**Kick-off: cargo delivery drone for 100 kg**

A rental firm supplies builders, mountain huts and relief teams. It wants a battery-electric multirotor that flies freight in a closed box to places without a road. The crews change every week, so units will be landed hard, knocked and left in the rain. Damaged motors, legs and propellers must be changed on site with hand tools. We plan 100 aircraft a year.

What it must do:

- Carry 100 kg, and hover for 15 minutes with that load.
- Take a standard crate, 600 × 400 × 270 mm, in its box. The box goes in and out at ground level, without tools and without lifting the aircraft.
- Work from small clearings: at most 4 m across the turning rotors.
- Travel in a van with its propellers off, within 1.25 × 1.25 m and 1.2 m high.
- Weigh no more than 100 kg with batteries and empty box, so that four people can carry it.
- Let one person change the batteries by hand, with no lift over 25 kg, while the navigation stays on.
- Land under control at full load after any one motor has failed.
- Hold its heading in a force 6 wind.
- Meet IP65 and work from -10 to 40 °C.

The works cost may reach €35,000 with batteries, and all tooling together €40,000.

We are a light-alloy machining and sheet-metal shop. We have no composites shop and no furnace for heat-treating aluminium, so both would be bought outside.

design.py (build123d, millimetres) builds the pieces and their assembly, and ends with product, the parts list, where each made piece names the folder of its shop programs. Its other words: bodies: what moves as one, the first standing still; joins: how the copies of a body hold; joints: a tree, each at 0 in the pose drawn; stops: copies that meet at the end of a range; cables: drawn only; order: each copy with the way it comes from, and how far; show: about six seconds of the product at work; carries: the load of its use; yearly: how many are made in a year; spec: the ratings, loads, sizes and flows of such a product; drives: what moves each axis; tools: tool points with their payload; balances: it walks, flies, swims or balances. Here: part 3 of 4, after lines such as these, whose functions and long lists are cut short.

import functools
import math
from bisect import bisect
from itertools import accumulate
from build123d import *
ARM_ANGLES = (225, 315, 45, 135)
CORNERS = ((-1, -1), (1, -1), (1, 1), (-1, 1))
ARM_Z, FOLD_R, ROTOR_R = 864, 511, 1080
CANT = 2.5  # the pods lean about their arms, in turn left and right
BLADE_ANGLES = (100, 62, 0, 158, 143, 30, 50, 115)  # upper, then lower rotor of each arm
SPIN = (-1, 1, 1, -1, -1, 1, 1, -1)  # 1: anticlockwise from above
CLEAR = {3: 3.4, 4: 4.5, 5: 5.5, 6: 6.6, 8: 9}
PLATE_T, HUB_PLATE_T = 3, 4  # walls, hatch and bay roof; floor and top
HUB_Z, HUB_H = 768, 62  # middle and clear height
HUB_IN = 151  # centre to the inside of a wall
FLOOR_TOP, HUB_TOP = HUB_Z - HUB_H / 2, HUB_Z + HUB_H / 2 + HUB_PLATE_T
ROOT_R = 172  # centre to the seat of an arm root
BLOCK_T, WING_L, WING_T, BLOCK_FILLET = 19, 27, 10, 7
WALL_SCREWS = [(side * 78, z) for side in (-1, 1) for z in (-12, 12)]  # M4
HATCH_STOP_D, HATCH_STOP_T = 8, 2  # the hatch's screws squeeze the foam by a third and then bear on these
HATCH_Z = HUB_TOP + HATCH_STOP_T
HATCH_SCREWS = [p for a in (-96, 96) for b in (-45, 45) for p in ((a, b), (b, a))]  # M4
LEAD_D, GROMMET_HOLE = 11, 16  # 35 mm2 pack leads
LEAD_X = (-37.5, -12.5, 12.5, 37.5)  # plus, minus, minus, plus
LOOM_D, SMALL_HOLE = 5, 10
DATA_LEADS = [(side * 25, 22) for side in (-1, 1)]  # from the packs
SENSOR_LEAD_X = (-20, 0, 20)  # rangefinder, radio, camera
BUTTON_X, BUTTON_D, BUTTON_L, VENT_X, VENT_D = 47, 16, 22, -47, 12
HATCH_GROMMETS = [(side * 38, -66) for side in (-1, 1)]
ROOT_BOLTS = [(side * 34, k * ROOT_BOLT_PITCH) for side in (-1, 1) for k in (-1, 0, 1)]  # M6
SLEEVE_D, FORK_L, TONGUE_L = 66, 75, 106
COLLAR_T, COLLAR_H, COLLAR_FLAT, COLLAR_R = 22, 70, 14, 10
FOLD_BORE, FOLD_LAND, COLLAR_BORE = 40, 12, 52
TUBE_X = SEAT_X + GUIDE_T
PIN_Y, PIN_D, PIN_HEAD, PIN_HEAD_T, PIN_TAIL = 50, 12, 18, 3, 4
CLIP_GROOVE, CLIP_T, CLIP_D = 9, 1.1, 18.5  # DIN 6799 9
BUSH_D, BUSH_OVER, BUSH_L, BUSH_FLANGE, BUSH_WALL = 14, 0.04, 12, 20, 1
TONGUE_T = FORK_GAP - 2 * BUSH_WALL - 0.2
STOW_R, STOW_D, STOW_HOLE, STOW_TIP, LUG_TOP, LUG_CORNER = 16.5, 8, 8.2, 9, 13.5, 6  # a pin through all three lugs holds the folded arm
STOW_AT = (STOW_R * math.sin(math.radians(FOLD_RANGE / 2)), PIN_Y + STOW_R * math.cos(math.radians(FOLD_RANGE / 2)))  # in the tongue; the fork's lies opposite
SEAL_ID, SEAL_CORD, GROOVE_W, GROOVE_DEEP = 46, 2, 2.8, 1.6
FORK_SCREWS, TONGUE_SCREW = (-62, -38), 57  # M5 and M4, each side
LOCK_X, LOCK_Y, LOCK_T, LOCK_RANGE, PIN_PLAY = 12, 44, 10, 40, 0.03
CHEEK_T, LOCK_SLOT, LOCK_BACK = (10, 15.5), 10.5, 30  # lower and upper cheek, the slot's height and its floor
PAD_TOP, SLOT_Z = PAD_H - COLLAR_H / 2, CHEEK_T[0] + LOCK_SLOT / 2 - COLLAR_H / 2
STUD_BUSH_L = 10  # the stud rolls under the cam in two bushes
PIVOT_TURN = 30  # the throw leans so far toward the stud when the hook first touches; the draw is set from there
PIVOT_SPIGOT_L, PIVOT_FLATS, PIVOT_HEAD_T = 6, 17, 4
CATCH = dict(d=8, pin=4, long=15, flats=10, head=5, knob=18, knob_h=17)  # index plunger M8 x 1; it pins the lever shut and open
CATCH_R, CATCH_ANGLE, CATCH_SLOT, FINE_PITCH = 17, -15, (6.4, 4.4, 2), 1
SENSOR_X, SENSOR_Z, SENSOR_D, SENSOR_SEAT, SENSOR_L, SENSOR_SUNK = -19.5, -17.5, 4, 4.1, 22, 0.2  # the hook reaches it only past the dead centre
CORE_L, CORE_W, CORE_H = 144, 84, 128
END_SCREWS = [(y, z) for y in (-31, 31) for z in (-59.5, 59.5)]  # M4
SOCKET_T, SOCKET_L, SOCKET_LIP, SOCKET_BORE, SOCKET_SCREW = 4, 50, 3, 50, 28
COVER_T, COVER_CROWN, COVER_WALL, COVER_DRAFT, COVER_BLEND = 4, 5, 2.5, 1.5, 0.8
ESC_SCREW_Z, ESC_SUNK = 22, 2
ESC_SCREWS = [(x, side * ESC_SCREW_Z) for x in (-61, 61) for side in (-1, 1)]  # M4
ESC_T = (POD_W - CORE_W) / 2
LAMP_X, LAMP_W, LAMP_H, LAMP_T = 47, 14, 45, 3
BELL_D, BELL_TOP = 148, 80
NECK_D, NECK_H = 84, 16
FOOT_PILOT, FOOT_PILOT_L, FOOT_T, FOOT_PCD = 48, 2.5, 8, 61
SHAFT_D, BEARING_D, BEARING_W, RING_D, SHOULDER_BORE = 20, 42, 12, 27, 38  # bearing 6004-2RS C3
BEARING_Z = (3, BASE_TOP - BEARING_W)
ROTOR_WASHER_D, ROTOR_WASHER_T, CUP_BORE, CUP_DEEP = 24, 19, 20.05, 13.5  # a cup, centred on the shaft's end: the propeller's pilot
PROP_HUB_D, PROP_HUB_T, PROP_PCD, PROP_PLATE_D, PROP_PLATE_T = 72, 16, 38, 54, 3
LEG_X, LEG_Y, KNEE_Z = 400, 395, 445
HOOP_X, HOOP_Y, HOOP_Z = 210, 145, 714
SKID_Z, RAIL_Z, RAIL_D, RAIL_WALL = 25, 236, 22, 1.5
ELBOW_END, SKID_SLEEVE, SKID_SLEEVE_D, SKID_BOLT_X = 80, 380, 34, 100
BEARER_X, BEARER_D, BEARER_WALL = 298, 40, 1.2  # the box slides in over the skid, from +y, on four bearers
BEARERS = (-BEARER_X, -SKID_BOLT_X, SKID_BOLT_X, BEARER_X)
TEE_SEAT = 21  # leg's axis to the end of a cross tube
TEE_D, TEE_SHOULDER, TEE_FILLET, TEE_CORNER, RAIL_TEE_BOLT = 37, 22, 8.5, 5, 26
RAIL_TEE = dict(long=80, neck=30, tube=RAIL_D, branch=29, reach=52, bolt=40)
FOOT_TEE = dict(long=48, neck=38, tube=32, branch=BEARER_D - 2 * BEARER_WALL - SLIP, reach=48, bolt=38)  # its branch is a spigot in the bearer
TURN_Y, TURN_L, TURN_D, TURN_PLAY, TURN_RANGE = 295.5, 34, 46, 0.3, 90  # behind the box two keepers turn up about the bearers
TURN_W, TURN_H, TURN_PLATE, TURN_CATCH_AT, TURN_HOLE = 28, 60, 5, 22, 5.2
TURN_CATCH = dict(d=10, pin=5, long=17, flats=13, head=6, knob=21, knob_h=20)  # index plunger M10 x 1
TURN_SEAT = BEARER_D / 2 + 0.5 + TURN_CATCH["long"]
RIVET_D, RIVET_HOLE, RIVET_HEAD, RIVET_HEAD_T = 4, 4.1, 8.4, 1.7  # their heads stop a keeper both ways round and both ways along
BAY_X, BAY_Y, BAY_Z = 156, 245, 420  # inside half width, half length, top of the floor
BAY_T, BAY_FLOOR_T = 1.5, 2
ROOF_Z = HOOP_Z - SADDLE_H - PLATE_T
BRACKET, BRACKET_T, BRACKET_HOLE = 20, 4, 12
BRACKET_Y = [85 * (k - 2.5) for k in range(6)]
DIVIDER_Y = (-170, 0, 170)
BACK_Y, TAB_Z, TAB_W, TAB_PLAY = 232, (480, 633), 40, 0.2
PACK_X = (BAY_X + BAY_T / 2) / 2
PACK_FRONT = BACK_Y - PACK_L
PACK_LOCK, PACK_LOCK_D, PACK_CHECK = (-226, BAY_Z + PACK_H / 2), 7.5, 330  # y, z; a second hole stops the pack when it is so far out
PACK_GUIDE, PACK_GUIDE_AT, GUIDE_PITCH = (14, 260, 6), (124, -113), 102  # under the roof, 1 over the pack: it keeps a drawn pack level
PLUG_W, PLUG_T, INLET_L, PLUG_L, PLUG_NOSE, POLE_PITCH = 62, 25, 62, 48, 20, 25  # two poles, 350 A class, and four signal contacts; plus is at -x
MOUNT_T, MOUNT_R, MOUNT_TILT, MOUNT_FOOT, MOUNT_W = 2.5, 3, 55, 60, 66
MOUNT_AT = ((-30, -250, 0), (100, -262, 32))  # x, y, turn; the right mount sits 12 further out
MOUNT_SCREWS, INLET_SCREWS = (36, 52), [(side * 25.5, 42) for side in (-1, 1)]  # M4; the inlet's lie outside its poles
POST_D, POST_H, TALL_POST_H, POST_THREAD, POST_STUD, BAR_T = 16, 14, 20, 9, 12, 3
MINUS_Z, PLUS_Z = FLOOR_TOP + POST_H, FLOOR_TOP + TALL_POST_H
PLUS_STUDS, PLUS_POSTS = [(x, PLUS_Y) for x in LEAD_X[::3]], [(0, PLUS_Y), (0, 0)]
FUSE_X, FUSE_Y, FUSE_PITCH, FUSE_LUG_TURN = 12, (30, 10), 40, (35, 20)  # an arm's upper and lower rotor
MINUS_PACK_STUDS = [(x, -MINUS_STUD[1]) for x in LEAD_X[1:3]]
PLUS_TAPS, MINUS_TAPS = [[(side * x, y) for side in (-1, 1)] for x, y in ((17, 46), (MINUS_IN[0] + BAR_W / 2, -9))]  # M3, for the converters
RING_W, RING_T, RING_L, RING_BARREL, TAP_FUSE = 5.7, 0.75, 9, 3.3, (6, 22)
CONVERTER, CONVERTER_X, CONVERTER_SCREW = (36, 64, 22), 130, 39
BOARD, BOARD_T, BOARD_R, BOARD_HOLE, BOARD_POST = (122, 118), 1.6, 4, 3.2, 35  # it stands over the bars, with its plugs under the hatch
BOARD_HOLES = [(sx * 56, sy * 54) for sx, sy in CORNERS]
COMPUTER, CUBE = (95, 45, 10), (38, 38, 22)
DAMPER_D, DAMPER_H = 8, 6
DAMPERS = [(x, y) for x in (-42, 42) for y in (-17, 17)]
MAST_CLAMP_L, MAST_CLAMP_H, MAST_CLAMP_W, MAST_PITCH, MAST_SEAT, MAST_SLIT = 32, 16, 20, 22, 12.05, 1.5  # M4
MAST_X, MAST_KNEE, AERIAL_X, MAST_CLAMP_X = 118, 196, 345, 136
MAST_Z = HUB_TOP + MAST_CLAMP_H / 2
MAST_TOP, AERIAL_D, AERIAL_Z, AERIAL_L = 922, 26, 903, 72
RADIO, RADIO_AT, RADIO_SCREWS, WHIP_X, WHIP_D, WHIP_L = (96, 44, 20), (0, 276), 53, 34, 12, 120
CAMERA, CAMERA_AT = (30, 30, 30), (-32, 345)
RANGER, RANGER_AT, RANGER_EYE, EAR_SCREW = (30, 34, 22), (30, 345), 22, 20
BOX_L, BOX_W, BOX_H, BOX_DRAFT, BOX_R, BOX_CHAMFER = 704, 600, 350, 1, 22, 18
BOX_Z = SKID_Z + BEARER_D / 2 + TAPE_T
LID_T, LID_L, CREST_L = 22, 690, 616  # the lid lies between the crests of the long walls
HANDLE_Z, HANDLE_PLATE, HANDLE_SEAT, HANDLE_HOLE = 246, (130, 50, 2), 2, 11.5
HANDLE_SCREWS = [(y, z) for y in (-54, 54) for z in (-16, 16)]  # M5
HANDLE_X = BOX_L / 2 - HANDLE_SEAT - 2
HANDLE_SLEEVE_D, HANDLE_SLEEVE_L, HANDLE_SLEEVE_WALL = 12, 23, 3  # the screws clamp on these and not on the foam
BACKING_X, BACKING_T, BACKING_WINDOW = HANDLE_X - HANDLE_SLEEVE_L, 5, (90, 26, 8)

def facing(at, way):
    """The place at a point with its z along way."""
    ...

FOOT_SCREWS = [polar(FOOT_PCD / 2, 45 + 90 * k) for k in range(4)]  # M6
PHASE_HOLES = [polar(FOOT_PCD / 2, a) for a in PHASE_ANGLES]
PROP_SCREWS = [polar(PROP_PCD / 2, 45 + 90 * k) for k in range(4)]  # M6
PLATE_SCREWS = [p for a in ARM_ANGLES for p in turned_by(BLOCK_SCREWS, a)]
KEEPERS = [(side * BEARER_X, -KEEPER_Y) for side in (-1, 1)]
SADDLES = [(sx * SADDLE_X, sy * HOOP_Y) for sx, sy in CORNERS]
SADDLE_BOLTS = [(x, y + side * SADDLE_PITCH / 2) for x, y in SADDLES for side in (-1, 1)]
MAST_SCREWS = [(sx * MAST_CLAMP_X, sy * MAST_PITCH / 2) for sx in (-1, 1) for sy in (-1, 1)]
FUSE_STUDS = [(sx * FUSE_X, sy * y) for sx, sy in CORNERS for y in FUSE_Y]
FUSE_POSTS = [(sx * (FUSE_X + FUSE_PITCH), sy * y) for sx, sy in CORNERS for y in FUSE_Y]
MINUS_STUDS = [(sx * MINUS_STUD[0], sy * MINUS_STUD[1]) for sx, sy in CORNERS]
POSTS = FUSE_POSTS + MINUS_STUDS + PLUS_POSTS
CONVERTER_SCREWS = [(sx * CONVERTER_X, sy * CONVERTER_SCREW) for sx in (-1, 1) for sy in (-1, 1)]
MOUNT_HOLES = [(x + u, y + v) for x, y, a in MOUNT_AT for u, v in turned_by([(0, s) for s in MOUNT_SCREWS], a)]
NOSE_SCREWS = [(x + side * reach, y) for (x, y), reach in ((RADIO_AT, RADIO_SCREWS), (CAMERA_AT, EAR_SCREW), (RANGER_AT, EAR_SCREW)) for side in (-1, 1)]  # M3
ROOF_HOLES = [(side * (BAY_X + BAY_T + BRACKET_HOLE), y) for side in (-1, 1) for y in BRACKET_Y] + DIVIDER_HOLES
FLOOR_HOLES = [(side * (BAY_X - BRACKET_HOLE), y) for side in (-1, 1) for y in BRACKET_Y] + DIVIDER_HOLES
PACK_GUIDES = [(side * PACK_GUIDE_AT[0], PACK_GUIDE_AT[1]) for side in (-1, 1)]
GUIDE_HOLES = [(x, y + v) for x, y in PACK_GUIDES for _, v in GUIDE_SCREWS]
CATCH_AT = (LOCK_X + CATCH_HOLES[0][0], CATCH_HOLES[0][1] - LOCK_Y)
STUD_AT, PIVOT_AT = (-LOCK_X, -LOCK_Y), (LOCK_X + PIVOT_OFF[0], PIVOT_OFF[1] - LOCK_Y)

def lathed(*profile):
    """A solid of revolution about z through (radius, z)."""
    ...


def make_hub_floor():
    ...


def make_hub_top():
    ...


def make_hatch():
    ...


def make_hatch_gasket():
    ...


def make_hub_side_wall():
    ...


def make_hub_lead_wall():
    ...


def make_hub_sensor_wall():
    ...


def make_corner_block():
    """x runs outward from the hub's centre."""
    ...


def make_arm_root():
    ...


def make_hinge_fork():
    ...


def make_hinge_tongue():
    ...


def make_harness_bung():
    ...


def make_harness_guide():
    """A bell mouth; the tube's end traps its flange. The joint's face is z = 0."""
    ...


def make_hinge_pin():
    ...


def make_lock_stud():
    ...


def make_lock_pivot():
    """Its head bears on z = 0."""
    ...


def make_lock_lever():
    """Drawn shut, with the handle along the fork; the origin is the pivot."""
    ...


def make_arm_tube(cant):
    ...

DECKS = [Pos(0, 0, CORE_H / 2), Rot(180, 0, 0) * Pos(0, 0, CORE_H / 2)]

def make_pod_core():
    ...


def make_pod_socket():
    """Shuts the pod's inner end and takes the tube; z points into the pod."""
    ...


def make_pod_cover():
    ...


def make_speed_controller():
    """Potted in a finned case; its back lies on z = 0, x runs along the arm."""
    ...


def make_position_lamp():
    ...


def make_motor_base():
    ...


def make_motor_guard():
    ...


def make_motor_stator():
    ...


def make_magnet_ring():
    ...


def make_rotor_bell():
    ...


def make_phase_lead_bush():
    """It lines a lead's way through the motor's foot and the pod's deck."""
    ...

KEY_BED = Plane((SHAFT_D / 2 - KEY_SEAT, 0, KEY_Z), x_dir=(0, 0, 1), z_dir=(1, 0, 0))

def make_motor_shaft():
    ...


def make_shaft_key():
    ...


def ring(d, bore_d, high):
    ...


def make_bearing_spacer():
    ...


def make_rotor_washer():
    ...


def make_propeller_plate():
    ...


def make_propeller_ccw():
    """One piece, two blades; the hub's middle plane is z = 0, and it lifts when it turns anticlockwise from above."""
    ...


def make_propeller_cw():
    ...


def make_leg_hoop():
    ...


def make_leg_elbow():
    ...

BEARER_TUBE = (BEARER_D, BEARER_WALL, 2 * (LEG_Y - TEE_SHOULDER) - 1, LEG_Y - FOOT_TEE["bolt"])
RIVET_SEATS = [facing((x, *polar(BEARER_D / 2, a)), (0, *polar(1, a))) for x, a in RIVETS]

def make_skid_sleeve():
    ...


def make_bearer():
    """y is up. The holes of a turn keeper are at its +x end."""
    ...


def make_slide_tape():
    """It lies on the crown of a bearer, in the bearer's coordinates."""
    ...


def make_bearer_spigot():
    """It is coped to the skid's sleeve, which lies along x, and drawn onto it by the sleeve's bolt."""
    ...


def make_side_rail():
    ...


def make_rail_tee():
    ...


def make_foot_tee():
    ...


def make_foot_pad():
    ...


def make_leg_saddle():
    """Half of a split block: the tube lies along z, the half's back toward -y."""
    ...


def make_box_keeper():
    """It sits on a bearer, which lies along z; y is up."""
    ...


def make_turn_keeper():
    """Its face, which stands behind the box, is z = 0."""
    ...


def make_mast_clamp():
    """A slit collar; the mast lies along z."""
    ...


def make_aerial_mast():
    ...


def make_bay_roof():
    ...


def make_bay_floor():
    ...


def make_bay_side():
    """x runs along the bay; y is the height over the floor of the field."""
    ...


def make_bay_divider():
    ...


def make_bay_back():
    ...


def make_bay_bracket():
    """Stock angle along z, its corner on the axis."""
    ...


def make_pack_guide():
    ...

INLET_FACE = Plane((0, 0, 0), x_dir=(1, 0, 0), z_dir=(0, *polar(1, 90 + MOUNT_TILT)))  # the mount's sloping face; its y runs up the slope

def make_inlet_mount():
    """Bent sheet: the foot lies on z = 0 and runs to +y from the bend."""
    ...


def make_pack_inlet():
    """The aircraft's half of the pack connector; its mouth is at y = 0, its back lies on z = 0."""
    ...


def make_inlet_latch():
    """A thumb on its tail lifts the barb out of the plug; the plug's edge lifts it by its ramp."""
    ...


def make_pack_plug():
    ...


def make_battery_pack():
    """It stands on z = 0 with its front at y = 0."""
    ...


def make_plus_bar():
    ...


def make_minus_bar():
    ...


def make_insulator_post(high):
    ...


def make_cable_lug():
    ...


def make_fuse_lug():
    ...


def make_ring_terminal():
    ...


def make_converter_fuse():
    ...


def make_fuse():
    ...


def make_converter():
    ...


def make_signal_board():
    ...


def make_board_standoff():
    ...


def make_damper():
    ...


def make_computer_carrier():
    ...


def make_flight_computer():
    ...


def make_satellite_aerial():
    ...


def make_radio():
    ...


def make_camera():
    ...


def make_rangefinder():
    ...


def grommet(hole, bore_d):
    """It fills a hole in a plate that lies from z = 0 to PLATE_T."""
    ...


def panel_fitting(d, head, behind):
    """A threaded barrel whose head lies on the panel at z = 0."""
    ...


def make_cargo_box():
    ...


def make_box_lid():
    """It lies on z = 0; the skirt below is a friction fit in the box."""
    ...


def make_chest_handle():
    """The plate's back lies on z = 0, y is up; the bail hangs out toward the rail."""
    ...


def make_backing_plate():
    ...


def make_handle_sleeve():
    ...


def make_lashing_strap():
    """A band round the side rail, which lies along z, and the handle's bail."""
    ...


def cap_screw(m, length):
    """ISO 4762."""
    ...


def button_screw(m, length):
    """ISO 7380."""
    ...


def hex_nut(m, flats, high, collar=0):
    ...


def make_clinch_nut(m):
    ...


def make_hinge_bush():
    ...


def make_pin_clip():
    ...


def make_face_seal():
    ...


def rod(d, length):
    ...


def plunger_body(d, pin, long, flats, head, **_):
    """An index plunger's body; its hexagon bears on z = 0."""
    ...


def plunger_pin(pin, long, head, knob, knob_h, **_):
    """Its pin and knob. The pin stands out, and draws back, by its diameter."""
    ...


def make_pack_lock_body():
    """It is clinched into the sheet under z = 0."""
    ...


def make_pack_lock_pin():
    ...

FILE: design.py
def make_stow_pin():
    """A detent pin with its ring laid flat; the shoulder bears on z = 0. The sprung ball at its tip isn't drawn"""
    tip, r = -COLLAR_H - STOW_TIP, STOW_D / 2
    with BuildPart() as pin:
        add(lathed((0, tip), (r - 1.2, tip), (r, tip + 1.2), (r, 0), (r + 2, 0), (r + 2, 2.5), (r, 2.5), (r, 10.7), (r - 0.8, 11.5), (0, 11.5)))
        with Locations((-11.6, 0, 8.6)):
            Torus(11.6, 0.9)
    return pin.part


def make_blind_rivet():
    """As set in a bearer's wall; its head bears on z = 0."""
    under, r = -BEARER_WALL - 0.3, RIVET_D / 2
    return lathed((1.1, under - 2.5), (r, under - 2.5), (r + 0.8, under - 1), (r + 0.8, under), (r, under), (r, 0), (RIVET_HEAD / 2, 0), (RIVET_HEAD / 2, 0.5 * RIVET_HEAD_T),
                  (r, RIVET_HEAD_T), (1.1, RIVET_HEAD_T))


# ---------------------------------------------------------------- where everything stands

def each(frames, *places):
    """Every local place in every frame."""
    return [frame * place for frame in frames for place in places or [Pos()]]


def up(points, z):
    return [Pos(x, y, z) for x, y in points]


def down(points, z):
    return [Pos(x, y, z) * Rot(180, 0, 0) for x, y in points]


def upright(origin, x_dir, z_dir):
    return Location(Plane(origin, x_dir=x_dir, z_dir=z_dir))


SIDES = (-1, 1)
CORNER_FRAMES = [Rot(0, 0, a) for a in ARM_ANGLES]
ARMS = each(CORNER_FRAMES, Pos(0, 0, ARM_Z))
FOLDS = each(ARMS, Pos(FOLD_R, 0, 0))
LOCKS = each(FOLDS, Pos(LOCK_X, -LOCK_Y, SLOT_Z - LOCK_T / 2))
CATCHES = each(FOLDS, Pos(*CATCH_AT, PAD_TOP))
STOWS = each(FOLDS, Pos(-STOW_AT[0], STOW_AT[1], COLLAR_H / 2))
HANDS = (-1, 1, -1, 1)
PODS = [arm * Pos(ROTOR_R, 0, 0) * Rot(hand * CANT, 0, 0) for arm, hand in zip(ARMS, HANDS)]
MOTORS = each(PODS, *DECKS)
ESCS = each(PODS, *[upright((0, side * CORE_W / 2, 0), (1, 0, 0), (0, side, 0)) for side in (1, -1)])
SOCKETS = each(PODS, upright((-CORE_L / 2, 0, 0), (0, 1, 0), (1, 0, 0)))
COVERS = each(PODS, upright((CORE_L / 2, 0, 0), (0, 1, 0), (1, 0, 0)))
ROTORS = [motor * Rot(0, 0, (-1) ** m * (BLADE_ANGLES[m] - ARM_ANGLES[m // 2])) for m, motor in enumerate(MOTORS)]
PROPS = [rotor * Pos(0, 0, BELL_TOP + PROP_HUB_T / 2) * Rot(180 * (m % 2), 0, 0) for m, rotor in enumerate(ROTORS)]
WALLS = [Rot(0, 0, a) * upright((0, -HUB_IN, HUB_Z), (1, 0, 0), (0, -1, 0)) for a in (0, 90, 180, 270)]  # lead wall first
HALF_TURNS = [Pos(), Rot(0, 0, 180)]
ELBOWS = [Pos(0, sy * LEG_Y, 0) * Rot(0, 0, 90 - 90 * sx) for sx, sy in CORNERS]
RAIL_TEES = [Pos(sx * LEG_X, sy * LEG_Y, RAIL_Z) * Rot(0, 0, 90 + 90 * sy) for sx, sy in CORNERS]
FOOT_TEES = [upright((sx * BEARER_X, sy * LEG_Y, SKID_Z), (0, 0, 1), (sy, 0, 0)) for sx, sy in CORNERS]
BEARER_FRAMES = [upright((x, 0, SKID_Z), (0, 1, 0), (1, 0, 0)) for x in BEARERS]
OUTER_BEARERS = (0, len(BEARERS) - 1)
TURN_KEEPERS = [upright((BEARERS[n], TURN_Y, SKID_Z), (-1, 0, 0), (0, 1, 0)) for n in OUTER_BEARERS]
TURN_CATCHES = each(TURN_KEEPERS, facing((0, TURN_SEAT, TURN_CATCH_AT), (0, 1, 0)))
SPIGOTS = [upright((sx * SKID_BOLT_X, sy * LEG_Y, SKID_Z), (1, 0, 0), (0, -sy, 0)) for sx, sy in CORNERS]
MOUNTS = [Pos(x, y, ROOF_Z + PLATE_T) * Rot(0, 0, a) for x, y, a in MOUNT_AT]
INLET_SEATS = each(MOUNTS, Location(INLET_FACE))
INLETS = [INLET_SEATS[0], INLET_SEATS[1] * Pos(0, 0, PLUG_T) * Rot(0, 180, 0)]  # the right one lies on its other face, so both have plus outermost
PACKS = [Pos(side * PACK_X, PACK_FRONT, BAY_Z) for side in SIDES]
PACK_PINS = [facing((side * (BAY_X + BAY_T), *PACK_LOCK), (side, 0, 0)) for side in SIDES]
HANDLES = [upright((side * HANDLE_X, 0, BOX_Z + HANDLE_Z), (0, side, 0), (side, 0, 0)) for side in SIDES]
BOARD_PLACE = Pos(0, 0, FLOOR_TOP + BOARD_POST)
COMPUTER_Z = HATCH_Z + PLATE_T + DAMPER_H
NOSE_Z = ROOF_Z + PLATE_T
FUSE_LUGS = [Pos(x, y, PLUS_Z) * Rot(0, 0, math.copysign(a if x > 0 else 180 - a, y)) for (x, y), a in zip(FUSE_POSTS, FUSE_LUG_TURN * len(CORNERS))]
ARM_MINUS_LUGS = [Pos(x, y, MINUS_Z + BAR_T) * Rot(0, 0, a) for (x, y), a in zip(MINUS_STUDS, ARM_ANGLES)]
PACK_LUGS = each(up(PLUS_STUDS[:1], PLUS_Z) + up(MINUS_PACK_STUDS, MINUS_Z) + up(PLUS_STUDS[1:], PLUS_Z), Pos(0, 0, BAR_T) * Rot(0, 0, -90))
PLUS_RINGS = [at * Rot(0, 0, 90 - 90 * side) for at, side in zip(up(PLUS_TAPS, PLUS_Z + BAR_T), SIDES)]
MINUS_RINGS = each(up(MINUS_TAPS, MINUS_Z + BAR_T), Rot(0, 0, -90))


def bracket_at(x, y, z, across, rise):
    """A bracket whose corner lies at x, z, with one leg level and one upright."""
    return upright((x, y, z), (across, 0, 0), (0, -across * rise, 0))


def side_brackets(side):
    return [bracket_at(side * (BAY_X + BAY_T), y, ROOF_Z, side, -1) for y in BRACKET_Y] + [bracket_at(side * BAY_X, y, BAY_Z, -side, 1) for y in BRACKET_Y]


BRACKETS = side_brackets(-1) + side_brackets(1) + [bracket_at(BAY_T / 2, y, z, 1, rise) for z, rise in ((ROOF_Z, -1), (BAY_Z, 1)) for y in DIVIDER_Y]
CAGE_BOLTS = each(RAIL_TEES, *[facing((0, -TEE_D / 2, side * RAIL_TEE_BOLT), (0, -1, 0)) for side in SIDES])
FOOT_BOLTS = each(FOOT_TEES, facing((0, -FOOT_TEE["neck"] / 2, 0), (0, -1, 0)))
CROSS_BOLTS = [facing((x + math.copysign(BEARER_D / 2, x), side * BEARER_TUBE[3], SKID_Z), (x, 0, 0)) for x in BEARERS for side in SIDES]
RAIL_BOLTS = each(RAIL_TEES, Pos(0, RAIL_TEE["bolt"], RAIL_TEE["branch"] / 2))
THROUGH_BOLTS = [(bolt, grip) for bolts, grip in ((CAGE_BOLTS, TEE_D), (FOOT_BOLTS, FOOT_TEE["neck"] / 2 + TEE_SEAT), (CROSS_BOLTS, BEARER_D), (RAIL_BOLTS, RAIL_TEE["branch"]))
                 for bolt in bolts]

PLACES = {
    "Hub floor": [Pos(0, 0, FLOOR_TOP - HUB_PLATE_T)],
    "Hub top": [Pos(0, 0, HUB_TOP - HUB_PLATE_T)],
    "Corner block": each(CORNER_FRAMES, Pos(0, 0, HUB_Z)),
    "Hub lead wall": WALLS[:1],
    "Hub side wall": WALLS[1::2],
    "Hub sensor wall": WALLS[2:3],
    "Hub plate screw, thread lock": down(PLATE_SCREWS, FLOOR_TOP - HUB_PLATE_T) + up(PLATE_SCREWS, HUB_TOP),
    "Hub wall screw, thread lock": each(WALLS, *up(WALL_SCREWS, PLATE_T)),
    "Hatch gasket": [Pos(0, 0, HUB_TOP)],
    "Hatch stop": up(HATCH_SCREWS, HUB_TOP),
    "Hatch": [Pos(0, 0, HATCH_Z)],
    "Hatch screw, thread lock": up(HATCH_SCREWS, HATCH_Z + PLATE_T),
    "Lead grommet": each(WALLS[:1], *[Pos(x, 0, 0) for x in LEAD_X]),
    "Sensor grommet": each(WALLS[2:3], *up([(x, 0) for x in SENSOR_LEAD_X], 0)) + each(WALLS[:1], *up(DATA_LEADS, 0)) + up(HATCH_GROMMETS, HATCH_Z),
    "Safety button": each(WALLS[2:3], Pos(BUTTON_X, 0, PLATE_T)),
    "Safety button nut": each(WALLS[2:3], *down([(BUTTON_X, 0)], 0)),
    "Breather vent": each(WALLS[2:3], Pos(VENT_X, 0, PLATE_T)),
    "Breather vent nut": each(WALLS[2:3], *down([(VENT_X, 0)], 0)),
    "Insulator post, thread lock": up(MINUS_STUDS, FLOOR_TOP),
    "Tall insulator post, thread lock": up(FUSE_POSTS + PLUS_POSTS, FLOOR_TOP),
    "Post nut": down(POSTS, FLOOR_TOP - HUB_PLATE_T),
    "Plus bar": [Pos(0, 0, PLUS_Z)],
    "Minus bar": [Pos(0, 0, MINUS_Z)],
    "Bar nut": down(FUSE_STUDS + PLUS_STUDS, PLUS_Z) + down(MINUS_PACK_STUDS, MINUS_Z),
    "Arm lug": ARM_MINUS_LUGS,
    "Fuse lug": FUSE_LUGS,
    "Pack lug": PACK_LUGS,
    "Arm fuse": [Pos(math.copysign(FUSE_X + FUSE_PITCH / 2, x), y, PLUS_Z + BAR_T) for x, y in FUSE_STUDS],
    "Terminal screw, thread lock": up(FUSE_POSTS, PLUS_Z + BAR_T + 1) + each(ARM_MINUS_LUGS, Pos(0, 0, BAR_T)),
    "Bar screw, thread lock": up(PLUS_POSTS, PLUS_Z + BAR_T) + up(FUSE_STUDS, PLUS_Z + BAR_T + 1) + each(PACK_LUGS, Pos(0, 0, BAR_T)),
    "Converter fuse": PLUS_RINGS,
    "Ring terminal": MINUS_RINGS,
    "Ring screw, thread lock": each(PLUS_RINGS + MINUS_RINGS, Pos(0, 0, RING_T)),
    "Converter": [Pos(side * CONVERTER_X, 0, FLOOR_TOP) * Rot(0, 0, 90) for side in SIDES],
    "Converter screw, thread lock": up(CONVERTER_SCREWS, FLOOR_TOP + 4),
    "Board standoff": up(BOARD_HOLES, FLOOR_TOP),
    "Signal board": [BOARD_PLACE],
    "Board screw, nylon patch": each([BOARD_PLACE], *up(BOARD_HOLES, BOARD_T)),
    "Damper, thread lock": up(DAMPERS, HATCH_Z + PLATE_T),
    "Computer carrier": [Pos(0, 0, COMPUTER_Z)],
    "Flight computer": [Pos(0, 0, COMPUTER_Z + COMPUTER[2])],
    "Computer screw, nylon patch": up(DAMPERS, COMPUTER_Z + 3),
    "Mast clamp": each(HALF_TURNS, upright((MAST_CLAMP_X, 0, MAST_Z), (0, 1, 0), (1, 0, 0))),
    "Aerial mast": HALF_TURNS,
    "Mast screw, thread lock": up(MAST_SCREWS, HUB_TOP + MAST_CLAMP_H),
    "Satellite aerial": each(HALF_TURNS, Pos(AERIAL_X, 0, AERIAL_Z)),
    "Arm root": each(ARMS, Rot(90, 0, 0)),
    "Harness bung": each(FOLDS, upright((-FOLD_LAND, 0, 0), (0, 1, 0), (1, 0, 0))),
    "Root bolt, thread lock": each(CORNER_FRAMES, *[facing((ROOT_R - BLOCK_T, y, HUB_Z + z), (-1, 0, 0)) for y, z in ROOT_BOLTS]),
    "Hinge fork": FOLDS,
    "Fork screw, thread lock": each(FOLDS, *[facing((x, side * SLEEVE_D / 2, 0), (0, side, 0)) for x in FORK_SCREWS for side in SIDES]),
    "Fold seal": each(FOLDS, facing((SEAL_CORD / 2 - GROOVE_DEEP, 0, 0), (1, 0, 0))),
    "Lock sensor": each(FOLDS, facing((SENSOR_X, SENSOR_SUNK - LOCK_BACK, SENSOR_Z), (0, 1, 0))),
    "Lock stud": each(FOLDS, Pos(*STUD_AT, PAD_TOP)),
    "Stud bush": each(FOLDS, *[Pos(*STUD_AT, z) for z in (-COLLAR_H / 2, SLOT_Z + LOCK_SLOT / 2)]),
    "Hinge pin": each(FOLDS, Pos(0, PIN_Y, COLLAR_H / 2)),
    "Pin clip": each(FOLDS, *[Pos(*at, -COLLAR_H / 2 - 0.32 - CLIP_T) * Rot(0, 0, -90) for at in ((0, PIN_Y), STUD_AT)]),
    "Stow pin": STOWS,
    "Hinge tongue": FOLDS,
    "Hinge bush": each(FOLDS, *up([(0, PIN_Y)], TONGUE_T / 2), *down([(0, PIN_Y)], -TONGUE_T / 2)),
    "Harness guide": each(FOLDS, facing((0, 0, 0), (1, 0, 0))),
    "Lock pivot": each(FOLDS, Pos(*PIVOT_AT, -COLLAR_H / 2) * Rot(0, 0, PIVOT_TURN)),
    "Pivot screw, thread lock": each(FOLDS, *down([PIVOT_AT], -COLLAR_H / 2 - PIVOT_HEAD_T)),
    "Lock lever": LOCKS,
    "Lock catch, thread lock": CATCHES,
    "Lock catch pin": CATCHES,
    "Arm tube left": each(FOLDS[::2], Pos(TUBE_X, 0, 0)),
    "Arm tube right": each(FOLDS[1::2], Pos(TUBE_X, 0, 0)),
    "Tube screw, thread lock": [p for fold, socket in zip(FOLDS, SOCKETS) for p in each([fold * Pos(TONGUE_SCREW, 0, 0), socket * Pos(0, 0, SOCKET_SCREW)],
                                                                                        *[facing((0, side * SLEEVE_D / 2, 0), (0, side, 0)) for side in SIDES])],
    "Pod socket": SOCKETS,
    "Pod core": PODS,
    "Socket screw, thread lock": each(SOCKETS, *down(END_SCREWS, -SOCKET_T)),
    "Pod cover": COVERS,
    "Cover screw, thread lock": each(COVERS, *up(END_SCREWS, COVER_T)),
    "Speed controller": ESCS,
    "Position lamp": each(ESCS, Pos(LAMP_X, 0, ESC_T - LAMP_T + 1)),
    "Controller screw, thread lock": each(ESCS, *up(ESC_SCREWS, ESC_T - ESC_SUNK)),
    "Motor base": MOTORS,
    "Motor guard": each(MOTORS, Pos(0, 0, NECK_H)),
    "Motor stator": MOTORS,
    "Phase lead bush": each(MOTORS, *up(PHASE_HOLES, FOOT_T)),
    "Motor foot screw, thread lock": each(MOTORS, *up(FOOT_SCREWS, FOOT_T)),
    "Bearing outer ring": each(MOTORS, *[Pos(0, 0, z) for z in BEARING_Z]),
    "Bearing inner ring": each(MOTORS, *[Pos(0, 0, z) for z in BEARING_Z]),
    "Bearing spacer": each(MOTORS, Pos(0, 0, BEARING_Z[0] + BEARING_W)),
    "Motor shaft": ROTORS,
    "Shaft key": each(ROTORS, Location(KEY_BED)),
    "Rotor bell": ROTORS,
    "Motor magnet ring": ROTORS,
    "Rotor washer": each(ROTORS, Pos(0, 0, BELL_TOP)),
    "Rotor screw, thread lock": each(ROTORS, Pos(0, 0, BELL_TOP + ROTOR_WASHER_T)),
    "Propeller CCW": [p for p, spin in zip(PROPS, SPIN) if spin > 0],
    "Propeller CW": [p for p, spin in zip(PROPS, SPIN) if spin < 0],
    "Propeller plate": each(ROTORS, Pos(0, 0, BELL_TOP + PROP_HUB_T)),
    "Propeller screw, nylon patch": each(ROTORS, *up(PROP_SCREWS, BELL_TOP + PROP_HUB_T + PROP_PLATE_T)),
    "Leg hoop": HALF_TURNS,
    "Leg elbow": ELBOWS,
    "Skid sleeve": [Pos(0, side * LEG_Y, SKID_Z) * Rot(90, 0, 0) for side in SIDES],
    "Bearer": BEARER_FRAMES,
    "Slide tape": BEARER_FRAMES,
    "Bearer spigot": SPIGOTS,
    "Side rail": [Pos(side * LEG_X, 0, RAIL_Z) * Rot(0, 0, 90) for side in SIDES],
    "Rail tee": RAIL_TEES,
    "Foot tee": FOOT_TEES,
    "Foot pad": [Pos(sx * BEARER_X, sy * LEG_Y, 0) for sx, sy in CORNERS],
    "Box keeper": [upright((x, y, SKID_Z), (1, 0, 0), (0, -1, 0)) for x, y in KEEPERS],
    "Turn keeper": TURN_KEEPERS,
    "Keeper catch, thread lock": TURN_CATCHES,
    "Keeper catch pin": TURN_CATCHES,
    "Keeper rivet": each([BEARER_FRAMES[n] for n in OUTER_BEARERS], *RIVET_SEATS),
    "Cage bolt": CAGE_BOLTS,
    "Bearer bolt": FOOT_BOLTS + CROSS_BOLTS,
    "Sleeve bolt, thread lock": each(SPIGOTS, *down([(0, 0)], -SKID_SLEEVE_D / 2)),
    "Rail bolt": RAIL_BOLTS,
    "Cage nut": [bolt * Pos(0, 0, -grip) * Rot(180, 0, 0) for bolt, grip in THROUGH_BOLTS],
    "Leg saddle": [upright((x, y, HOOP_Z), (0, side, 0), (1, 0, 0)) for side in (1, -1) for x, y in SADDLES],
    "Saddle bolt, thread lock": up(SADDLE_BOLTS, FLOOR_TOP),
    "Bay roof": [Pos(0, 0, ROOF_Z)],
    "Bay floor": [Pos(0, 0, BAY_Z - BAY_FLOOR_T)],
    "Bay side": [upright((x, 0, 0), (0, 1, 0), (1, 0, 0)) for x in (-BAY_X - BAY_T, BAY_X)],
    "Bay divider": [upright((-BAY_T / 2, 0, 0), (0, 1, 0), (1, 0, 0))],
    "Bay back": [upright((0, BACK_Y + BAY_T, 0), (1, 0, 0), (0, -1, 0))],
    "Bay bracket": BRACKETS,
    "Bracket screw, thread lock": each(BRACKETS, facing((-BAY_T, BRACKET_HOLE, 0), (-1, 0, 0))),
    "Bay floor screw, thread lock": down(FLOOR_HOLES, BAY_Z - BAY_FLOOR_T),
    "Bay roof screw, thread lock": up(ROOF_HOLES, NOSE_Z),
    "Clinch nut": down(SADDLE_BOLTS, ROOF_Z),
    "Pack guide": up(PACK_GUIDES, ROOF_Z - PACK_GUIDE[2]),
    "Guide screw, nylon patch": up(GUIDE_HOLES, NOSE_Z),
    "Inlet mount": MOUNTS,
    "Mount nut": each(MOUNTS, *up([(0, y) for y in MOUNT_SCREWS], MOUNT_T), *each([Location(INLET_FACE)], *down(INLET_SCREWS, -MOUNT_T))),
    "Mount screw, thread lock": down(MOUNT_HOLES, ROOF_Z),
    "Pack inlet": INLETS,
    "Inlet latch": INLETS,
    "Inlet screw, nylon patch": each(INLET_SEATS, *up(INLET_SCREWS, PLUG_T)),
    "Pack plug": INLETS,
    "Battery pack": PACKS,
    "Pack lock": PACK_PINS,
    "Pack lock pin": PACK_PINS,
    "Radio": up([RADIO_AT], NOSE_Z),
    "Camera": up([CAMERA_AT], NOSE_Z),
    "Rangefinder": up([RANGER_AT], NOSE_Z),
    "Sensor screw, nylon patch": up(NOSE_SCREWS, NOSE_Z + 3),
    "Cargo box": [Pos(0, 0, BOX_Z)],
    "Box lid": [Pos(0, 0, BOX_Z + BOX_H - LID_T)],
    "Box handle": HANDLES,
    "Handle sleeve": each(HANDLES, *up(HANDLE_SCREWS, -HANDLE_SLEEVE_L / 2)),
    "Backing plate": each(HANDLES, Pos(0, 0, BACKING_X - HANDLE_X - BACKING_T)),
    "Handle screw, thread lock": each(HANDLES, *up(HANDLE_SCREWS, HANDLE_PLATE[2])),
    "Lashing strap": each(HALF_TURNS, upright((LEG_X, 0, RAIL_Z), (1, 0, 0), (0, -1, 0))),
}


def placed(name, piece):
    return [place * piece for place in PLACES[name]]


if __name__ == "__main__":
    assembly = Compound(children=[
        *placed("Hub floor", make_hub_floor()),  # Hub floor
        *placed("Hub top", make_hub_top()),  # Hub top
        *placed("Corner block", make_corner_block()),  # Corner block
        *placed("Hub lead wall", make_hub_lead_wall()),  # Hub lead wall
        *placed("Hub side wall", make_hub_side_wall()),  # Hub side wall
        *placed("Hub sensor wall", make_hub_sensor_wall()),  # Hub sensor wall
        *placed("Hub plate screw, thread lock", button_screw(5, 12)),  # Hub plate screw, thread lock
        *placed("Hub wall screw, thread lock", button_screw(4, 8)),  # Hub wall screw, thread lock
        *placed("Hatch gasket", make_hatch_gasket()),  # Hatch gasket
        *placed("Hatch stop", ring(HATCH_STOP_D, CLEAR[4], HATCH_STOP_T)),  # Hatch stop
        *placed("Hatch", make_hatch()),  # Hatch
        *placed("Hatch screw, thread lock", button_screw(4, 10)),  # Hatch screw, thread lock
        *placed("Lead grommet", grommet(GROMMET_HOLE, LEAD_D)),  # Lead grommet
        *placed("Sensor grommet", grommet(SMALL_HOLE, LOOM_D)),  # Sensor grommet
        *placed("Safety button", panel_fitting(BUTTON_D, 2.5, BUTTON_L)),  # Safety button
        *placed("Safety button nut", hex_nut(BUTTON_D, 19, 3)),  # Safety button nut
        *placed("Breather vent", panel_fitting(VENT_D, 6, 10)),  # Breather vent
        *placed("Breather vent nut", hex_nut(VENT_D, 17, 5)),  # Breather vent nut
        *placed("Insulator post, thread lock", make_insulator_post(POST_H)),  # Insulator post, thread lock
        *placed("Tall insulator post, thread lock", make_insulator_post(TALL_POST_H)),  # Tall insulator post, thread lock
        *placed("Post nut", hex_nut(6, 10, 5.2, 1.8)),  # Post nut
        *placed("Plus bar", make_plus_bar()),  # Plus bar
        *placed("Minus bar", make_minus_bar()),  # Minus bar
        *placed("Bar nut", make_clinch_nut(6)),  # Bar nut
        *placed("Arm lug", make_cable_lug()),  # Arm lug
        *placed("Fuse lug", make_fuse_lug()),  # Fuse lug
        *placed("Pack lug", make_cable_lug()),  # Pack lug
        *placed("Arm fuse", make_fuse()),  # Arm fuse
        *placed("Terminal screw, thread lock", button_screw(6, 12)),  # Terminal screw, thread lock
        *placed("Bar screw, thread lock", button_screw(6, 10)),  # Bar screw, thread lock
        *placed("Converter fuse", make_converter_fuse()),  # Converter fuse
        *placed("Ring terminal", make_ring_terminal()),  # Ring terminal
        *placed("Ring screw, thread lock", button_screw(3, 4)),  # Ring screw, thread lock
        *placed("Converter", make_converter()),  # Converter
        *placed("Converter screw, thread lock", button_screw(4, 8)),  # Converter screw, thread lock
        *placed("Board standoff", make_board_standoff()),  # Board standoff
        *placed("Signal board", make_signal_board()),  # Signal board
        *placed("Board screw, nylon patch", button_screw(3, 6)),  # Board screw, nylon patch
        *placed("Damper, thread lock", make_damper()),  # Damper, thread lock
        *placed("Computer carrier", make_computer_carrier()),  # Computer carrier
        *placed("Flight computer", make_flight_computer()),  # Flight computer
        *placed("Computer screw, nylon patch", button_screw(3, 6)),  # Computer screw, nylon patch
        *placed("Mast clamp", make_mast_clamp()),  # Mast clamp
        *placed("Aerial mast", make_aerial_mast()),  # Aerial mast
        *placed("Mast screw, thread lock", button_screw(4, 20)),  # Mast screw, thread lock
        *placed("Satellite aerial", make_satellite_aerial()),  # Satellite aerial
        *placed("Arm root", make_arm_root()),  # Arm root
        *placed("Harness bung", make_harness_bung()),  # Harness bung
        *placed("Root bolt, thread lock", cap_screw(6, 30)),  # Root bolt, thread lock
        *placed("Hinge fork", make_hinge_fork()),  # Hinge fork
        *placed("Fork screw, thread lock", button_screw(5, 8)),  # Fork screw, thread lock
        *placed("Fold seal", make_face_seal()),  # Fold seal
        *placed("Lock sensor", rod(SENSOR_D, SENSOR_L)),  # Lock sensor
        *placed("Lock stud", make_lock_stud()),  # Lock stud
        *placed("Stud bush", ring(BUSH_D + BUSH_OVER, PIN_D, STUD_BUSH_L)),  # Stud bush
        *placed("Hinge pin", make_hinge_pin()),  # Hinge pin
        *placed("Pin clip", make_pin_clip()),  # Pin clip
        *placed("Stow pin", make_stow_pin()),  # Stow pin
        *placed("Hinge tongue", make_hinge_tongue()),  # Hinge tongue
        *placed("Hinge bush", make_hinge_bush()),  # Hinge bush
        *placed("Harness guide", make_harness_guide()),  # Harness guide
        *placed("Lock pivot", make_lock_pivot()),  # Lock pivot
        *placed("Pivot screw, thread lock", button_screw(5, 40)),  # Pivot screw, thread lock
        *placed("Lock lever", make_lock_lever()),  # Lock lever
        *placed("Lock catch, thread lock", plunger_body(**CATCH)),  # Lock catch, thread lock
        *placed("Lock catch pin", plunger_pin(**CATCH)),  # Lock catch pin
        *placed("Arm tube left", make_arm_tube(-CANT)),  # Arm tube left
        *placed("Arm tube right", make_arm_tube(CANT)),  # Arm tube right
        *placed("Tube screw, thread lock", button_screw(4, 6)),  # Tube screw, thread lock
        *placed("Pod socket", make_pod_socket()),  # Pod socket
        *placed("Pod core", make_pod_core()),  # Pod core
        *placed("Socket screw, thread lock", button_screw(4, 12)),  # Socket screw, thread lock
        *placed("Pod cover", make_pod_cover()),  # Pod cover
        *placed("Cover screw, thread lock", button_screw(4, 12)),  # Cover screw, thread lock
        *placed("Speed controller", make_speed_controller()),  # Speed controller
        *placed("Position lamp", make_position_lamp()),  # Position lamp
        *placed("Controller screw, thread lock", button_screw(4, 25)),  # Controller screw, thread lock
        *placed("Motor base", make_motor_base()),  # Motor base
        *placed("Motor guard", make_motor_guard()),  # Motor guard
        *placed("Motor stator", make_motor_stator()),  # Motor stator
        *placed("Phase lead bush", make_phase_lead_bush()),  # Phase lead bush
        *placed("Motor foot screw, thread lock", cap_screw(6, 16)),  # Motor foot screw, thread lock
        *placed("Bearing outer ring", ring(BEARING_D, RING_D + 0.2, BEARING_W)),  # Bearing outer ring
        *placed("Bearing inner ring", ring(RING_D, SHAFT_D, BEARING_W)),  # Bearing inner ring
        *placed("Bearing spacer", make_bearing_spacer()),  # Bearing spacer
        *placed("Motor shaft", make_motor_shaft()),  # Motor shaft
        *placed("Shaft key", make_shaft_key()),  # Shaft key
        *placed("Rotor bell", make_rotor_bell()),  # Rotor bell
        *placed("Motor magnet ring", make_magnet_ring()),  # Motor magnet ring
        *placed("Rotor washer", make_rotor_washer()),  # Rotor washer
        *placed("Rotor screw, thread lock", button_screw(8, 16)),  # Rotor screw, thread lock
        *placed("Propeller CCW", make_propeller_ccw()),  # Propeller CCW
        *placed("Propeller CW", make_propeller_cw()),  # Propeller CW
        *placed("Propeller plate", make_propeller_plate()),  # Propeller plate
        *placed("Propeller screw, nylon patch", button_screw(6, 30)),  # Propeller screw, nylon patch
        *placed("Leg hoop", make_leg_hoop()),  # Leg hoop
        *placed("Leg elbow", make_leg_elbow()),  # Leg elbow
        *placed("Skid sleeve", make_skid_sleeve()),  # Skid sleeve
        *placed("Bearer", make_bearer()),  # Bearer
        *placed("Slide tape", make_slide_tape()),  # Slide tape
        *placed("Bearer spigot", make_bearer_spigot()),  # Bearer spigot
        *placed("Side rail", make_side_rail()),  # Side rail
        *placed("Rail tee", make_rail_tee()),  # Rail tee
        *placed("Foot tee", make_foot_tee()),  # Foot tee
        *placed("Foot pad", make_foot_pad()),  # Foot pad
        *placed("Box keeper", make_box_keeper()),  # Box keeper
        *placed("Turn keeper", make_turn_keeper()),  # Turn keeper
        *placed("Keeper catch, thread lock", plunger_body(**TURN_CATCH)),  # Keeper catch, thread lock
        *placed("Keeper catch pin", plunger_pin(**TURN_CATCH)),  # Keeper catch pin
        *placed("Keeper rivet", make_blind_rivet()),  # Keeper rivet
        *placed("Cage bolt", button_screw(5, 45)),  # Cage bolt
        *placed("Bearer bolt", button_screw(5, 50)),  # Bearer bolt
        *placed("Sleeve bolt, thread lock", button_screw(5, 45)),  # Sleeve bolt, thread lock
        *placed("Rail bolt", button_screw(5, 40)),  # Rail bolt
        *placed("Cage nut", hex_nut(5, 8, 4.7, 1.5)),  # Cage nut
        *placed("Leg saddle", make_leg_saddle()),  # Leg saddle
        *placed("Saddle bolt, thread lock", cap_screw(6, 50)),  # Saddle bolt, thread lock
        *placed("Bay roof", make_bay_roof()),  # Bay roof
        *placed("Bay floor", make_bay_floor()),  # Bay floor
        *placed("Bay side", make_bay_side()),  # Bay side
        *placed("Bay divider", make_bay_divider()),  # Bay divider
        *placed("Bay back", make_bay_back()),  # Bay back
        *placed("Bay bracket", make_bay_bracket()),  # Bay bracket
        *placed("Bracket screw, thread lock", button_screw(4, 6)),  # Bracket screw, thread lock
        *placed("Bay floor screw, thread lock", button_screw(4, 6)),  # Bay floor screw, thread lock
        *placed("Bay roof screw, thread lock", button_screw(4, 8)),  # Bay roof screw, thread lock
        *placed("Clinch nut", make_clinch_nut(6)),  # Clinch nut
        *placed("Pack guide", make_pack_guide()),  # Pack guide
        *placed("Guide screw, nylon patch", button_screw(4, 8)),  # Guide screw, nylon patch
        *placed("Inlet mount", make_inlet_mount()),  # Inlet mount
        *placed("Mount nut", make_clinch_nut(4)),  # Mount nut
        *placed("Mount screw, thread lock", button_screw(4, 8)),  # Mount screw, thread lock
        *placed("Pack inlet", make_pack_inlet()),  # Pack inlet
        *placed("Inlet latch", make_inlet_latch()),  # Inlet latch
        *placed("Inlet screw, nylon patch", button_screw(4, 30)),  # Inlet screw, nylon patch
        *placed("Pack plug", make_pack_plug()),  # Pack plug
        *placed("Battery pack", make_battery_pack()),  # Battery pack
        *placed("Pack lock", make_pack_lock_body()),  # Pack lock
        *placed("Pack lock pin", make_pack_lock_pin()),  # Pack lock pin
        *placed("Radio", make_radio()),  # Radio
        *placed("Camera", make_camera()),  # Camera
        *placed("Rangefinder", make_rangefinder()),  # Rangefinder
        *placed("Sensor screw, nylon patch", button_screw(3, 6)),  # Sensor screw, nylon patch
        *placed("Cargo box", make_cargo_box()),  # Cargo box
        *placed("Box lid", make_box_lid()),  # Box lid
        *placed("Box handle", make_chest_handle()),  # Box handle
        *placed("Handle sleeve", make_handle_sleeve()),  # Handle sleeve
        *placed("Backing plate", make_backing_plate()),  # Backing plate
        *placed("Handle screw, thread lock", button_screw(5, 30)),  # Handle screw, thread lock
        *placed("Lashing strap", make_lashing_strap()),  # Lashing strap
    ])


# ---------------------------------------------------------------- the product

BLACK, CARBON, PAINT, PLASTIC, BLADE = "#1c1c1d anodised aluminium", "#202122 paint", "#262624 paint", "#1e1e20 plastic", "#26221e plastic"
PLATE, STEEL, DARK_STEEL, RUBBER, FOAM = "#202122 anodised aluminium", "stainless steel", "#2a2a2c zinc flake", "black rubber", "#a08e78 plastic"

def made(folder, material, finish):
    return {"folder": folder, "material": material, "finish": finish}


def standard(name, finish):
    return {"bought": name, "finish": finish}


def thread(male, d, pitch, start, end):
    return {"male": male, "d": d, "pitch": pitch, "from": [0, 0, start], "to": [0, 0, end]}


def unit(name, material, finish, grams, *threads):
    return {"bought": name, "material": material, "finish": finish, "grams": grams} | ({"threads": list(threads)} if threads else {})


def insulator(high, grams):
    return unit(f"bus bar insulator {POST_D} x {high}, M6 stud and insert, 660 V", "bakelite", "#8c2a1c plastic", grams,
                thread(True, 6, 1, 0, -POST_STUD), thread(False, 6, 1, high, high - POST_THREAD))


FLEXIBLE = {"flexible": True}
MOTOR = "frameless brushless outrunner motor kit, stator 138 x 32, 36N42P, 45 KV, 66 V, 8.5 kW peak, sensorless, potted windings"
CONTROLLER = "speed controller (ESC) 18S 80 V, 120 A, 200 A peak, settable timed current limit, sensorless FOC with speed feedback, isolated PWM and CAN, potted IP67, with position lamp"
AUTOPILOT = "flight computer with three IMUs and barometer on its carrier, two supply inputs, two CAN, IP65, 5 V 5 W"
SAFETY_BUTTON, VENT = "panel push button 16 mm, momentary, flush, 3 A, IP67", "membrane breather vent M12 x 1.5, IP67"
PACK = "lithium battery pack 18S 66.6 V 62 Ah, with BMS protection, thermistor, fuse, pre-charge, two-way power switch with reverse blocking for hot swap, isolated CAN and stop input"
CONNECTOR = "two-pole battery connector 350 A, 700 A peak, with 35 mm2 contacts and four signal contacts, keyed, latching, touch-proof"
LOCK_PLUNGER, KEEPER_PLUNGER = [f"index plunger M{size['d']}x1, pin {size['pin']}, travel {size['pin']}, with rest position" for size in (CATCH, TURN_CATCH)]
PACK_PLUNGER = "self-clinching spring-loaded index plunger, pin 6.3, travel 8, with rest position"
BUSH_STRIP = "mild steel strip with sintered bronze and PTFE lining"

PIECES = {
    "Hub floor": made("hub_floor", "aluminium 7075-T6", PLATE),
    "Hub top": made("hub_top", "aluminium 7075-T6", PLATE),
    "Corner block": made("corner_block", "aluminium 7075-T6", BLACK),
    "Hub lead wall": made("hub_lead_wall", "aluminium 7075-T6", PLATE),
    "Hub side wall": made("hub_side_wall", "aluminium 7075-T6", PLATE),
    "Hub sensor wall": made("hub_sensor_wall", "aluminium 7075-T6", PLATE),
    "Hub plate screw, thread lock": standard("ISO7380 M5x12", STEEL),
    "Hub wall screw, thread lock": standard("ISO7380 M4x8", STEEL),
    "Hatch gasket": made("hatch_gasket", "foam", RUBBER),
    "Hatch stop": unit("aluminium round spacer M4 x 2, plain, outside 8", "aluminium", "aluminium", 0.2),
    "Hatch": made("hatch", "aluminium 7075-T6", PLATE),
    "Hatch screw, thread lock": standard("ISO7380 M4x10", STEEL),
    "Lead grommet": unit("sealing grommet 16 x 11 for a 3 mm panel", "rubber EPDM", RUBBER, 2),
    "Sensor grommet": unit("sealing grommet 10 x 5 for a 3 mm panel", "rubber EPDM", RUBBER, 1),
    "Safety button": unit(SAFETY_BUTTON, "stainless steel 304", STEEL, 16, thread(True, BUTTON_D, 1, 0, -15)),
    "Safety button nut": unit(SAFETY_BUTTON, "brass", "nickel", 2, thread(False, BUTTON_D, 1, 0, 3)),
    "Breather vent": unit(VENT, "PA6", PLASTIC, 3, thread(True, VENT_D, 1.5, 0, -10)),
    "Breather vent nut": unit(VENT, "PA6", PLASTIC, 1, thread(False, VENT_D, 1.5, 0, 5)),
    "Insulator post, thread lock": insulator(POST_H, 10),
    "Tall insulator post, thread lock": insulator(TALL_POST_H, 12),
    "Post nut": standard("ISO7040 M6", STEEL),
    "Plus bar": made("plus_bar", "copper", "tin"),
    "Minus bar": made("minus_bar", "copper", "tin"),
    "Bar nut": standard("CLINCH M6", STEEL),
    "Arm lug": unit("crimp cable lug for two 10 mm2 wires, M6", "copper", "tin", 11),
    "Fuse lug": unit("crimp cable lug 10 mm2, M6", "copper", "tin", 5),
    "Pack lug": unit("crimp cable lug 35 mm2, M6", "copper", "tin", 11),
    "Arm fuse": unit("bolt-down fuse 125 A 80 V, M6", "copper", "#d8c24a plastic", 9),
    "Terminal screw, thread lock": standard("ISO7380 M6x12", STEEL),
    "Bar screw, thread lock": standard("ISO7380 M6x10", STEEL),
    "Converter fuse": unit("sealed in-line fuse 3 A 125 V with an M3 ring terminal", "copper", "black plastic", 2.5),
    "Ring terminal": unit("crimp ring terminal M3, bare, 0.5-1.5 mm2", "copper", "tin", 0.4),
    "Ring screw, thread lock": standard("ISO7380 M3x4", STEEL),
    "Converter": unit("sealed DC-DC converter, 40 to 90 V in, 12 V 3 A out, fused input", "aluminium", "aluminium", 90),
    "Converter screw, thread lock": standard("ISO7380 M4x8", STEEL),
    "Board standoff": unit("nylon board pillar M3 x 35, stud 4 long", "PA6", PLASTIC, 1, thread(True, 3, 0.5, 0, -4), thread(False, 3, 0.5, BOARD_POST, BOARD_POST - 8)),
    "Signal board": made("signal_board", "FR4", "green"),
    "Board screw, nylon patch": standard("ISO7380 M3x6", STEEL),
    "Damper, thread lock": unit("silicone vibration damper 8 x 6, M3 stud and tapped hole", "silicone", RUBBER, 1, thread(True, 3, 0.5, 0, -4), thread(False, 3, 0.5, DAMPER_H, 2)),
    "Computer carrier": unit(AUTOPILOT, "ABS", PLASTIC, 40),
    "Flight computer": unit(AUTOPILOT, "aluminium", "#e2531d paint", 35),
    "Computer screw, nylon patch": standard("ISO7380 M3x6", STEEL),
    "Mast clamp": made("mast_clamp", "aluminium 6061-T6", BLACK),
    "Aerial mast": made("aerial_mast", "aluminium 6061-T6", BLACK),
    "Mast screw, thread lock": standard("ISO7380 M4x20", STEEL),
    "Satellite aerial": unit("helix GNSS RTK aerial with receiver and compass, CAN, 5 V, for a 12 mm mast", "ASA", PLASTIC, 40),
    "Arm root": made("arm_root", "aluminium A356", PAINT),
    "Harness bung": made("harness_bung", "rubber EPDM", RUBBER),
    "Root bolt, thread lock": standard("ISO4762 M6x30", DARK_STEEL),
    "Hinge fork": made("hinge_fork", "aluminium 7075-T6", BLACK),
    "Fork screw, thread lock": standard("ISO7380 M5x8", STEEL),
    "Fold seal": {"bought": "ORING 46x2", "material": "rubber EPDM", "finish": RUBBER},
    "Lock sensor": unit("inductive proximity sensor 4 x 22, range 1.5, PNP, 12 V, IP67", "stainless steel 304", STEEL, 3),
    "Lock stud": made("lock_stud", "stainless steel 420", STEEL),
    "Stud bush": unit("wrapped composite bush 12 x 14 x 10", BUSH_STRIP, "tin-plated steel", 3.06),
    "Hinge pin": made("hinge_pin", "stainless steel 420", STEEL),
    "Pin clip": standard("DIN6799 9", STEEL),
    "Stow pin": unit("detent pin 8 x 70 with ring and sprung ball", "stainless steel 303", STEEL, 36),
    "Hinge tongue": made("hinge_tongue", "aluminium 7075-T6", BLACK),
    "Hinge bush": unit("flanged composite bush 12 x 14 x 12, flange 20", BUSH_STRIP, "tin-plated steel", 4.9),
    "Harness guide": made("harness_guide", "acetal (POM)", PLASTIC),
    "Lock pivot": made("lock_pivot", "stainless steel 420", STEEL),
    "Pivot screw, thread lock": standard("ISO7380 M5x40", DARK_STEEL),
    "Lock lever": made("lock_lever", "alloy steel 42CrMo4", DARK_STEEL),
    "Lock catch, thread lock": unit(LOCK_PLUNGER, "stainless steel 303", STEEL, 6, thread(True, CATCH["d"], FINE_PITCH, 0, -CATCH["long"])),
    "Lock catch pin": unit(LOCK_PLUNGER, "hardened stainless steel, knob of PA6", PLASTIC, 6),
    "Arm tube left": unit("roll-wrapped carbon fibre tube 60 x 54, cut to length and drilled, left", "carbon fibre", CARBON, 435),
    "Arm tube right": unit("roll-wrapped carbon fibre tube 60 x 54, cut to length and drilled, right", "carbon fibre", CARBON, 435),
    "Tube screw, thread lock": standard("ISO7380 M4x6", STEEL),
    "Pod socket": made("pod_socket", "aluminium 7075-T6", BLACK),
    "Pod core": made("pod_core", "aluminium 6061-T6", BLACK),
    "Socket screw, thread lock": standard("ISO7380 M4x12", STEEL),
    "Pod cover": made("pod_cover", "PA6-GF30", PLASTIC),
    "Cover screw, thread lock": standard("ISO7380 M4x12", STEEL),
    "Speed controller": unit(CONTROLLER, "aluminium", BLACK, 410),
    "Position lamp": unit(CONTROLLER, "PC", "#e4e4de plastic", 3),
    "Controller screw, thread lock": standard("ISO7380 M4x25", STEEL),
    "Motor base": made("motor_base", "aluminium 7075-T6", BLACK),
    "Motor guard": made("motor_guard", "aluminium 7075-T6", BLACK),
    "Motor stator": unit(MOTOR, "electrical steel and copper", "copper", 1100),
    "Phase lead bush": unit("silicone cable bush 7 x 4.5 x 16, with rim", "silicone", RUBBER, 0.4),
    "Motor foot screw, thread lock": standard("ISO4762 M6x16", DARK_STEEL),
    "Bearing outer ring": standard("BEARING 6004", STEEL),
    "Bearing inner ring": standard("BEARING 6004", STEEL),
    "Bearing spacer": made("bearing_spacer", "aluminium 7075-T6", "aluminium"),
    "Motor shaft": made("motor_shaft", "stainless steel 420", STEEL),
    "Shaft key": unit("parallel key DIN6885 A 4 x 4 x 10, stainless", "stainless steel 316", STEEL, 1.15),
    "Rotor bell": made("rotor_bell", "aluminium 7075-T6", BLACK),
    "Motor magnet ring": unit(MOTOR, "steel and NdFeB magnets", PAINT, 520),
    "Rotor washer": made("rotor_washer", "aluminium 7075-T6", BLACK),
    "Rotor screw, thread lock": standard("ISO7380 M8x16", DARK_STEEL),
    "Propeller CCW": unit("one-piece carbon propeller 56 x 20 inch, CCW", "carbon fibre", BLADE, 450),
    "Propeller CW": unit("one-piece carbon propeller 56 x 20 inch, CW", "carbon fibre", BLADE, 450),
    "Propeller plate": made("propeller_plate", "aluminium 7075-T6", BLACK),
    "Propeller screw, nylon patch": standard("ISO7380 M6x30", STEEL),
    "Leg hoop": made("leg_hoop", "aluminium 6061-T6", BLACK),
    "Leg elbow": made("leg_elbow", "aluminium 6061-T6", BLACK),
    "Skid sleeve": made("skid_sleeve", "aluminium 6061-T6", BLACK),
    "Bearer": made("bearer", "aluminium 6061-T6", BLACK),
    "Slide tape": unit("self-adhesive UHMW-PE slide tape 20 x 0.5, cut to length", "UHMW-PE", PLASTIC, 5) | FLEXIBLE,
    "Bearer spigot": made("bearer_spigot", "aluminium 6061-T6", BLACK),
    "Side rail": made("side_rail", "aluminium 6061-T6", "#3a3a3c anodised aluminium"),
    "Rail tee": made("rail_tee", "aluminium 6061-T6", BLACK),
    "Foot tee": made("foot_tee", "aluminium 6061-T6", BLACK),
    "Foot pad": made("foot_pad", "rubber EPDM", RUBBER),
    "Box keeper": made("box_keeper", "aluminium 6061-T6", BLACK),
    "Turn keeper": made("turn_keeper", "aluminium 6061-T6", BLACK),
    "Keeper catch, thread lock": unit(KEEPER_PLUNGER, "stainless steel 303", STEEL, 10, thread(True, TURN_CATCH["d"], FINE_PITCH, 0, -TURN_CATCH["long"])),
    "Keeper catch pin": unit(KEEPER_PLUNGER, "hardened stainless steel, knob of PA6", PLASTIC, 10),
    "Keeper rivet": unit("blind rivet 4 x 6, dome, aluminium, grip 1 to 3", "aluminium AlMg3.5", "aluminium", 0.58) | {"set": True},
    "Cage bolt": standard("ISO7380 M5x45", DARK_STEEL),
    "Bearer bolt": standard("ISO7380 M5x50", DARK_STEEL),
    "Sleeve bolt, thread lock": standard("ISO7380 M5x45", DARK_STEEL),
    "Rail bolt": standard("ISO7380 M5x40", DARK_STEEL),
    "Cage nut": standard("ISO7040 M5", STEEL),
    "Leg saddle": made("leg_saddle", "aluminium 6061-T6", BLACK),
    "Saddle bolt, thread lock": standard("ISO4762 M6x50", DARK_STEEL),
    "Bay roof": made("bay_roof", "aluminium 6061-T6", PLATE),
    "Bay floor": made("bay_floor", "aluminium 7075-T6", PLATE),
    "Bay side": made("bay_side", "aluminium 6061-T6", "#383937 anodised aluminium"),
    "Bay divider": made("bay_divider", "aluminium 7075-T6", PLATE),
    "Bay back": made("bay_back", "aluminium 7075-T6", PLATE),
    "Bay bracket": made("bay_bracket", "aluminium 6061-T6", BLACK),
    "Bracket screw, thread lock": standard("ISO7380 M4x6", DARK_STEEL),
    "Bay floor screw, thread lock": standard("ISO7380 M4x6", STEEL),
    "Bay roof screw, thread lock": standard("ISO7380 M4x8", STEEL),
    "Clinch nut": standard("CLINCH M6", STEEL),
    "Pack guide": made("pack_guide", "acetal (POM)", PLASTIC),
    "Guide screw, nylon patch": standard("ISO7380 M4x8", STEEL),
    "Inlet mount": made("inlet_mount", "aluminium 5052-H32", BLACK),
    "Mount nut": standard("CLINCH M4", STEEL),
    "Mount screw, thread lock": standard("ISO7380 M4x8", STEEL),
    "Pack inlet": unit(CONNECTOR + ", panel half", "PC", "#39414c plastic", 120),
    "Inlet latch": unit(CONNECTOR + ", panel half", "PC", "#39414c plastic", 2),
    "Inlet screw, nylon patch": standard("ISO7380 M4x30", STEEL),
    "Pack plug": unit(CONNECTOR + ", cable half", "PC", "#7d8488 plastic", 120),
    "Battery pack": unit(PACK, "lithium cells in a PC case", PLASTIC, 15000),
    "Pack lock": unit(PACK_PLUNGER, "zinc-plated steel", "zinc steel", 4),
    "Pack lock pin": unit(PACK_PLUNGER, "zinc-plated steel", DARK_STEEL, 9),
    "Radio": unit("data and video radio 12 V 10 W, IP67, with two whip aerials and a stop output", "aluminium", BLACK, 140),
    "Camera": unit("forward camera 12 V 3 W, IP67", "aluminium", BLACK, 45),
    "Rangefinder": unit("laser rangefinder 12 V 1 W, IP67, serial", "PC", PLASTIC, 35),
    "Sensor screw, nylon patch": standard("ISO7380 M3x6", STEEL),
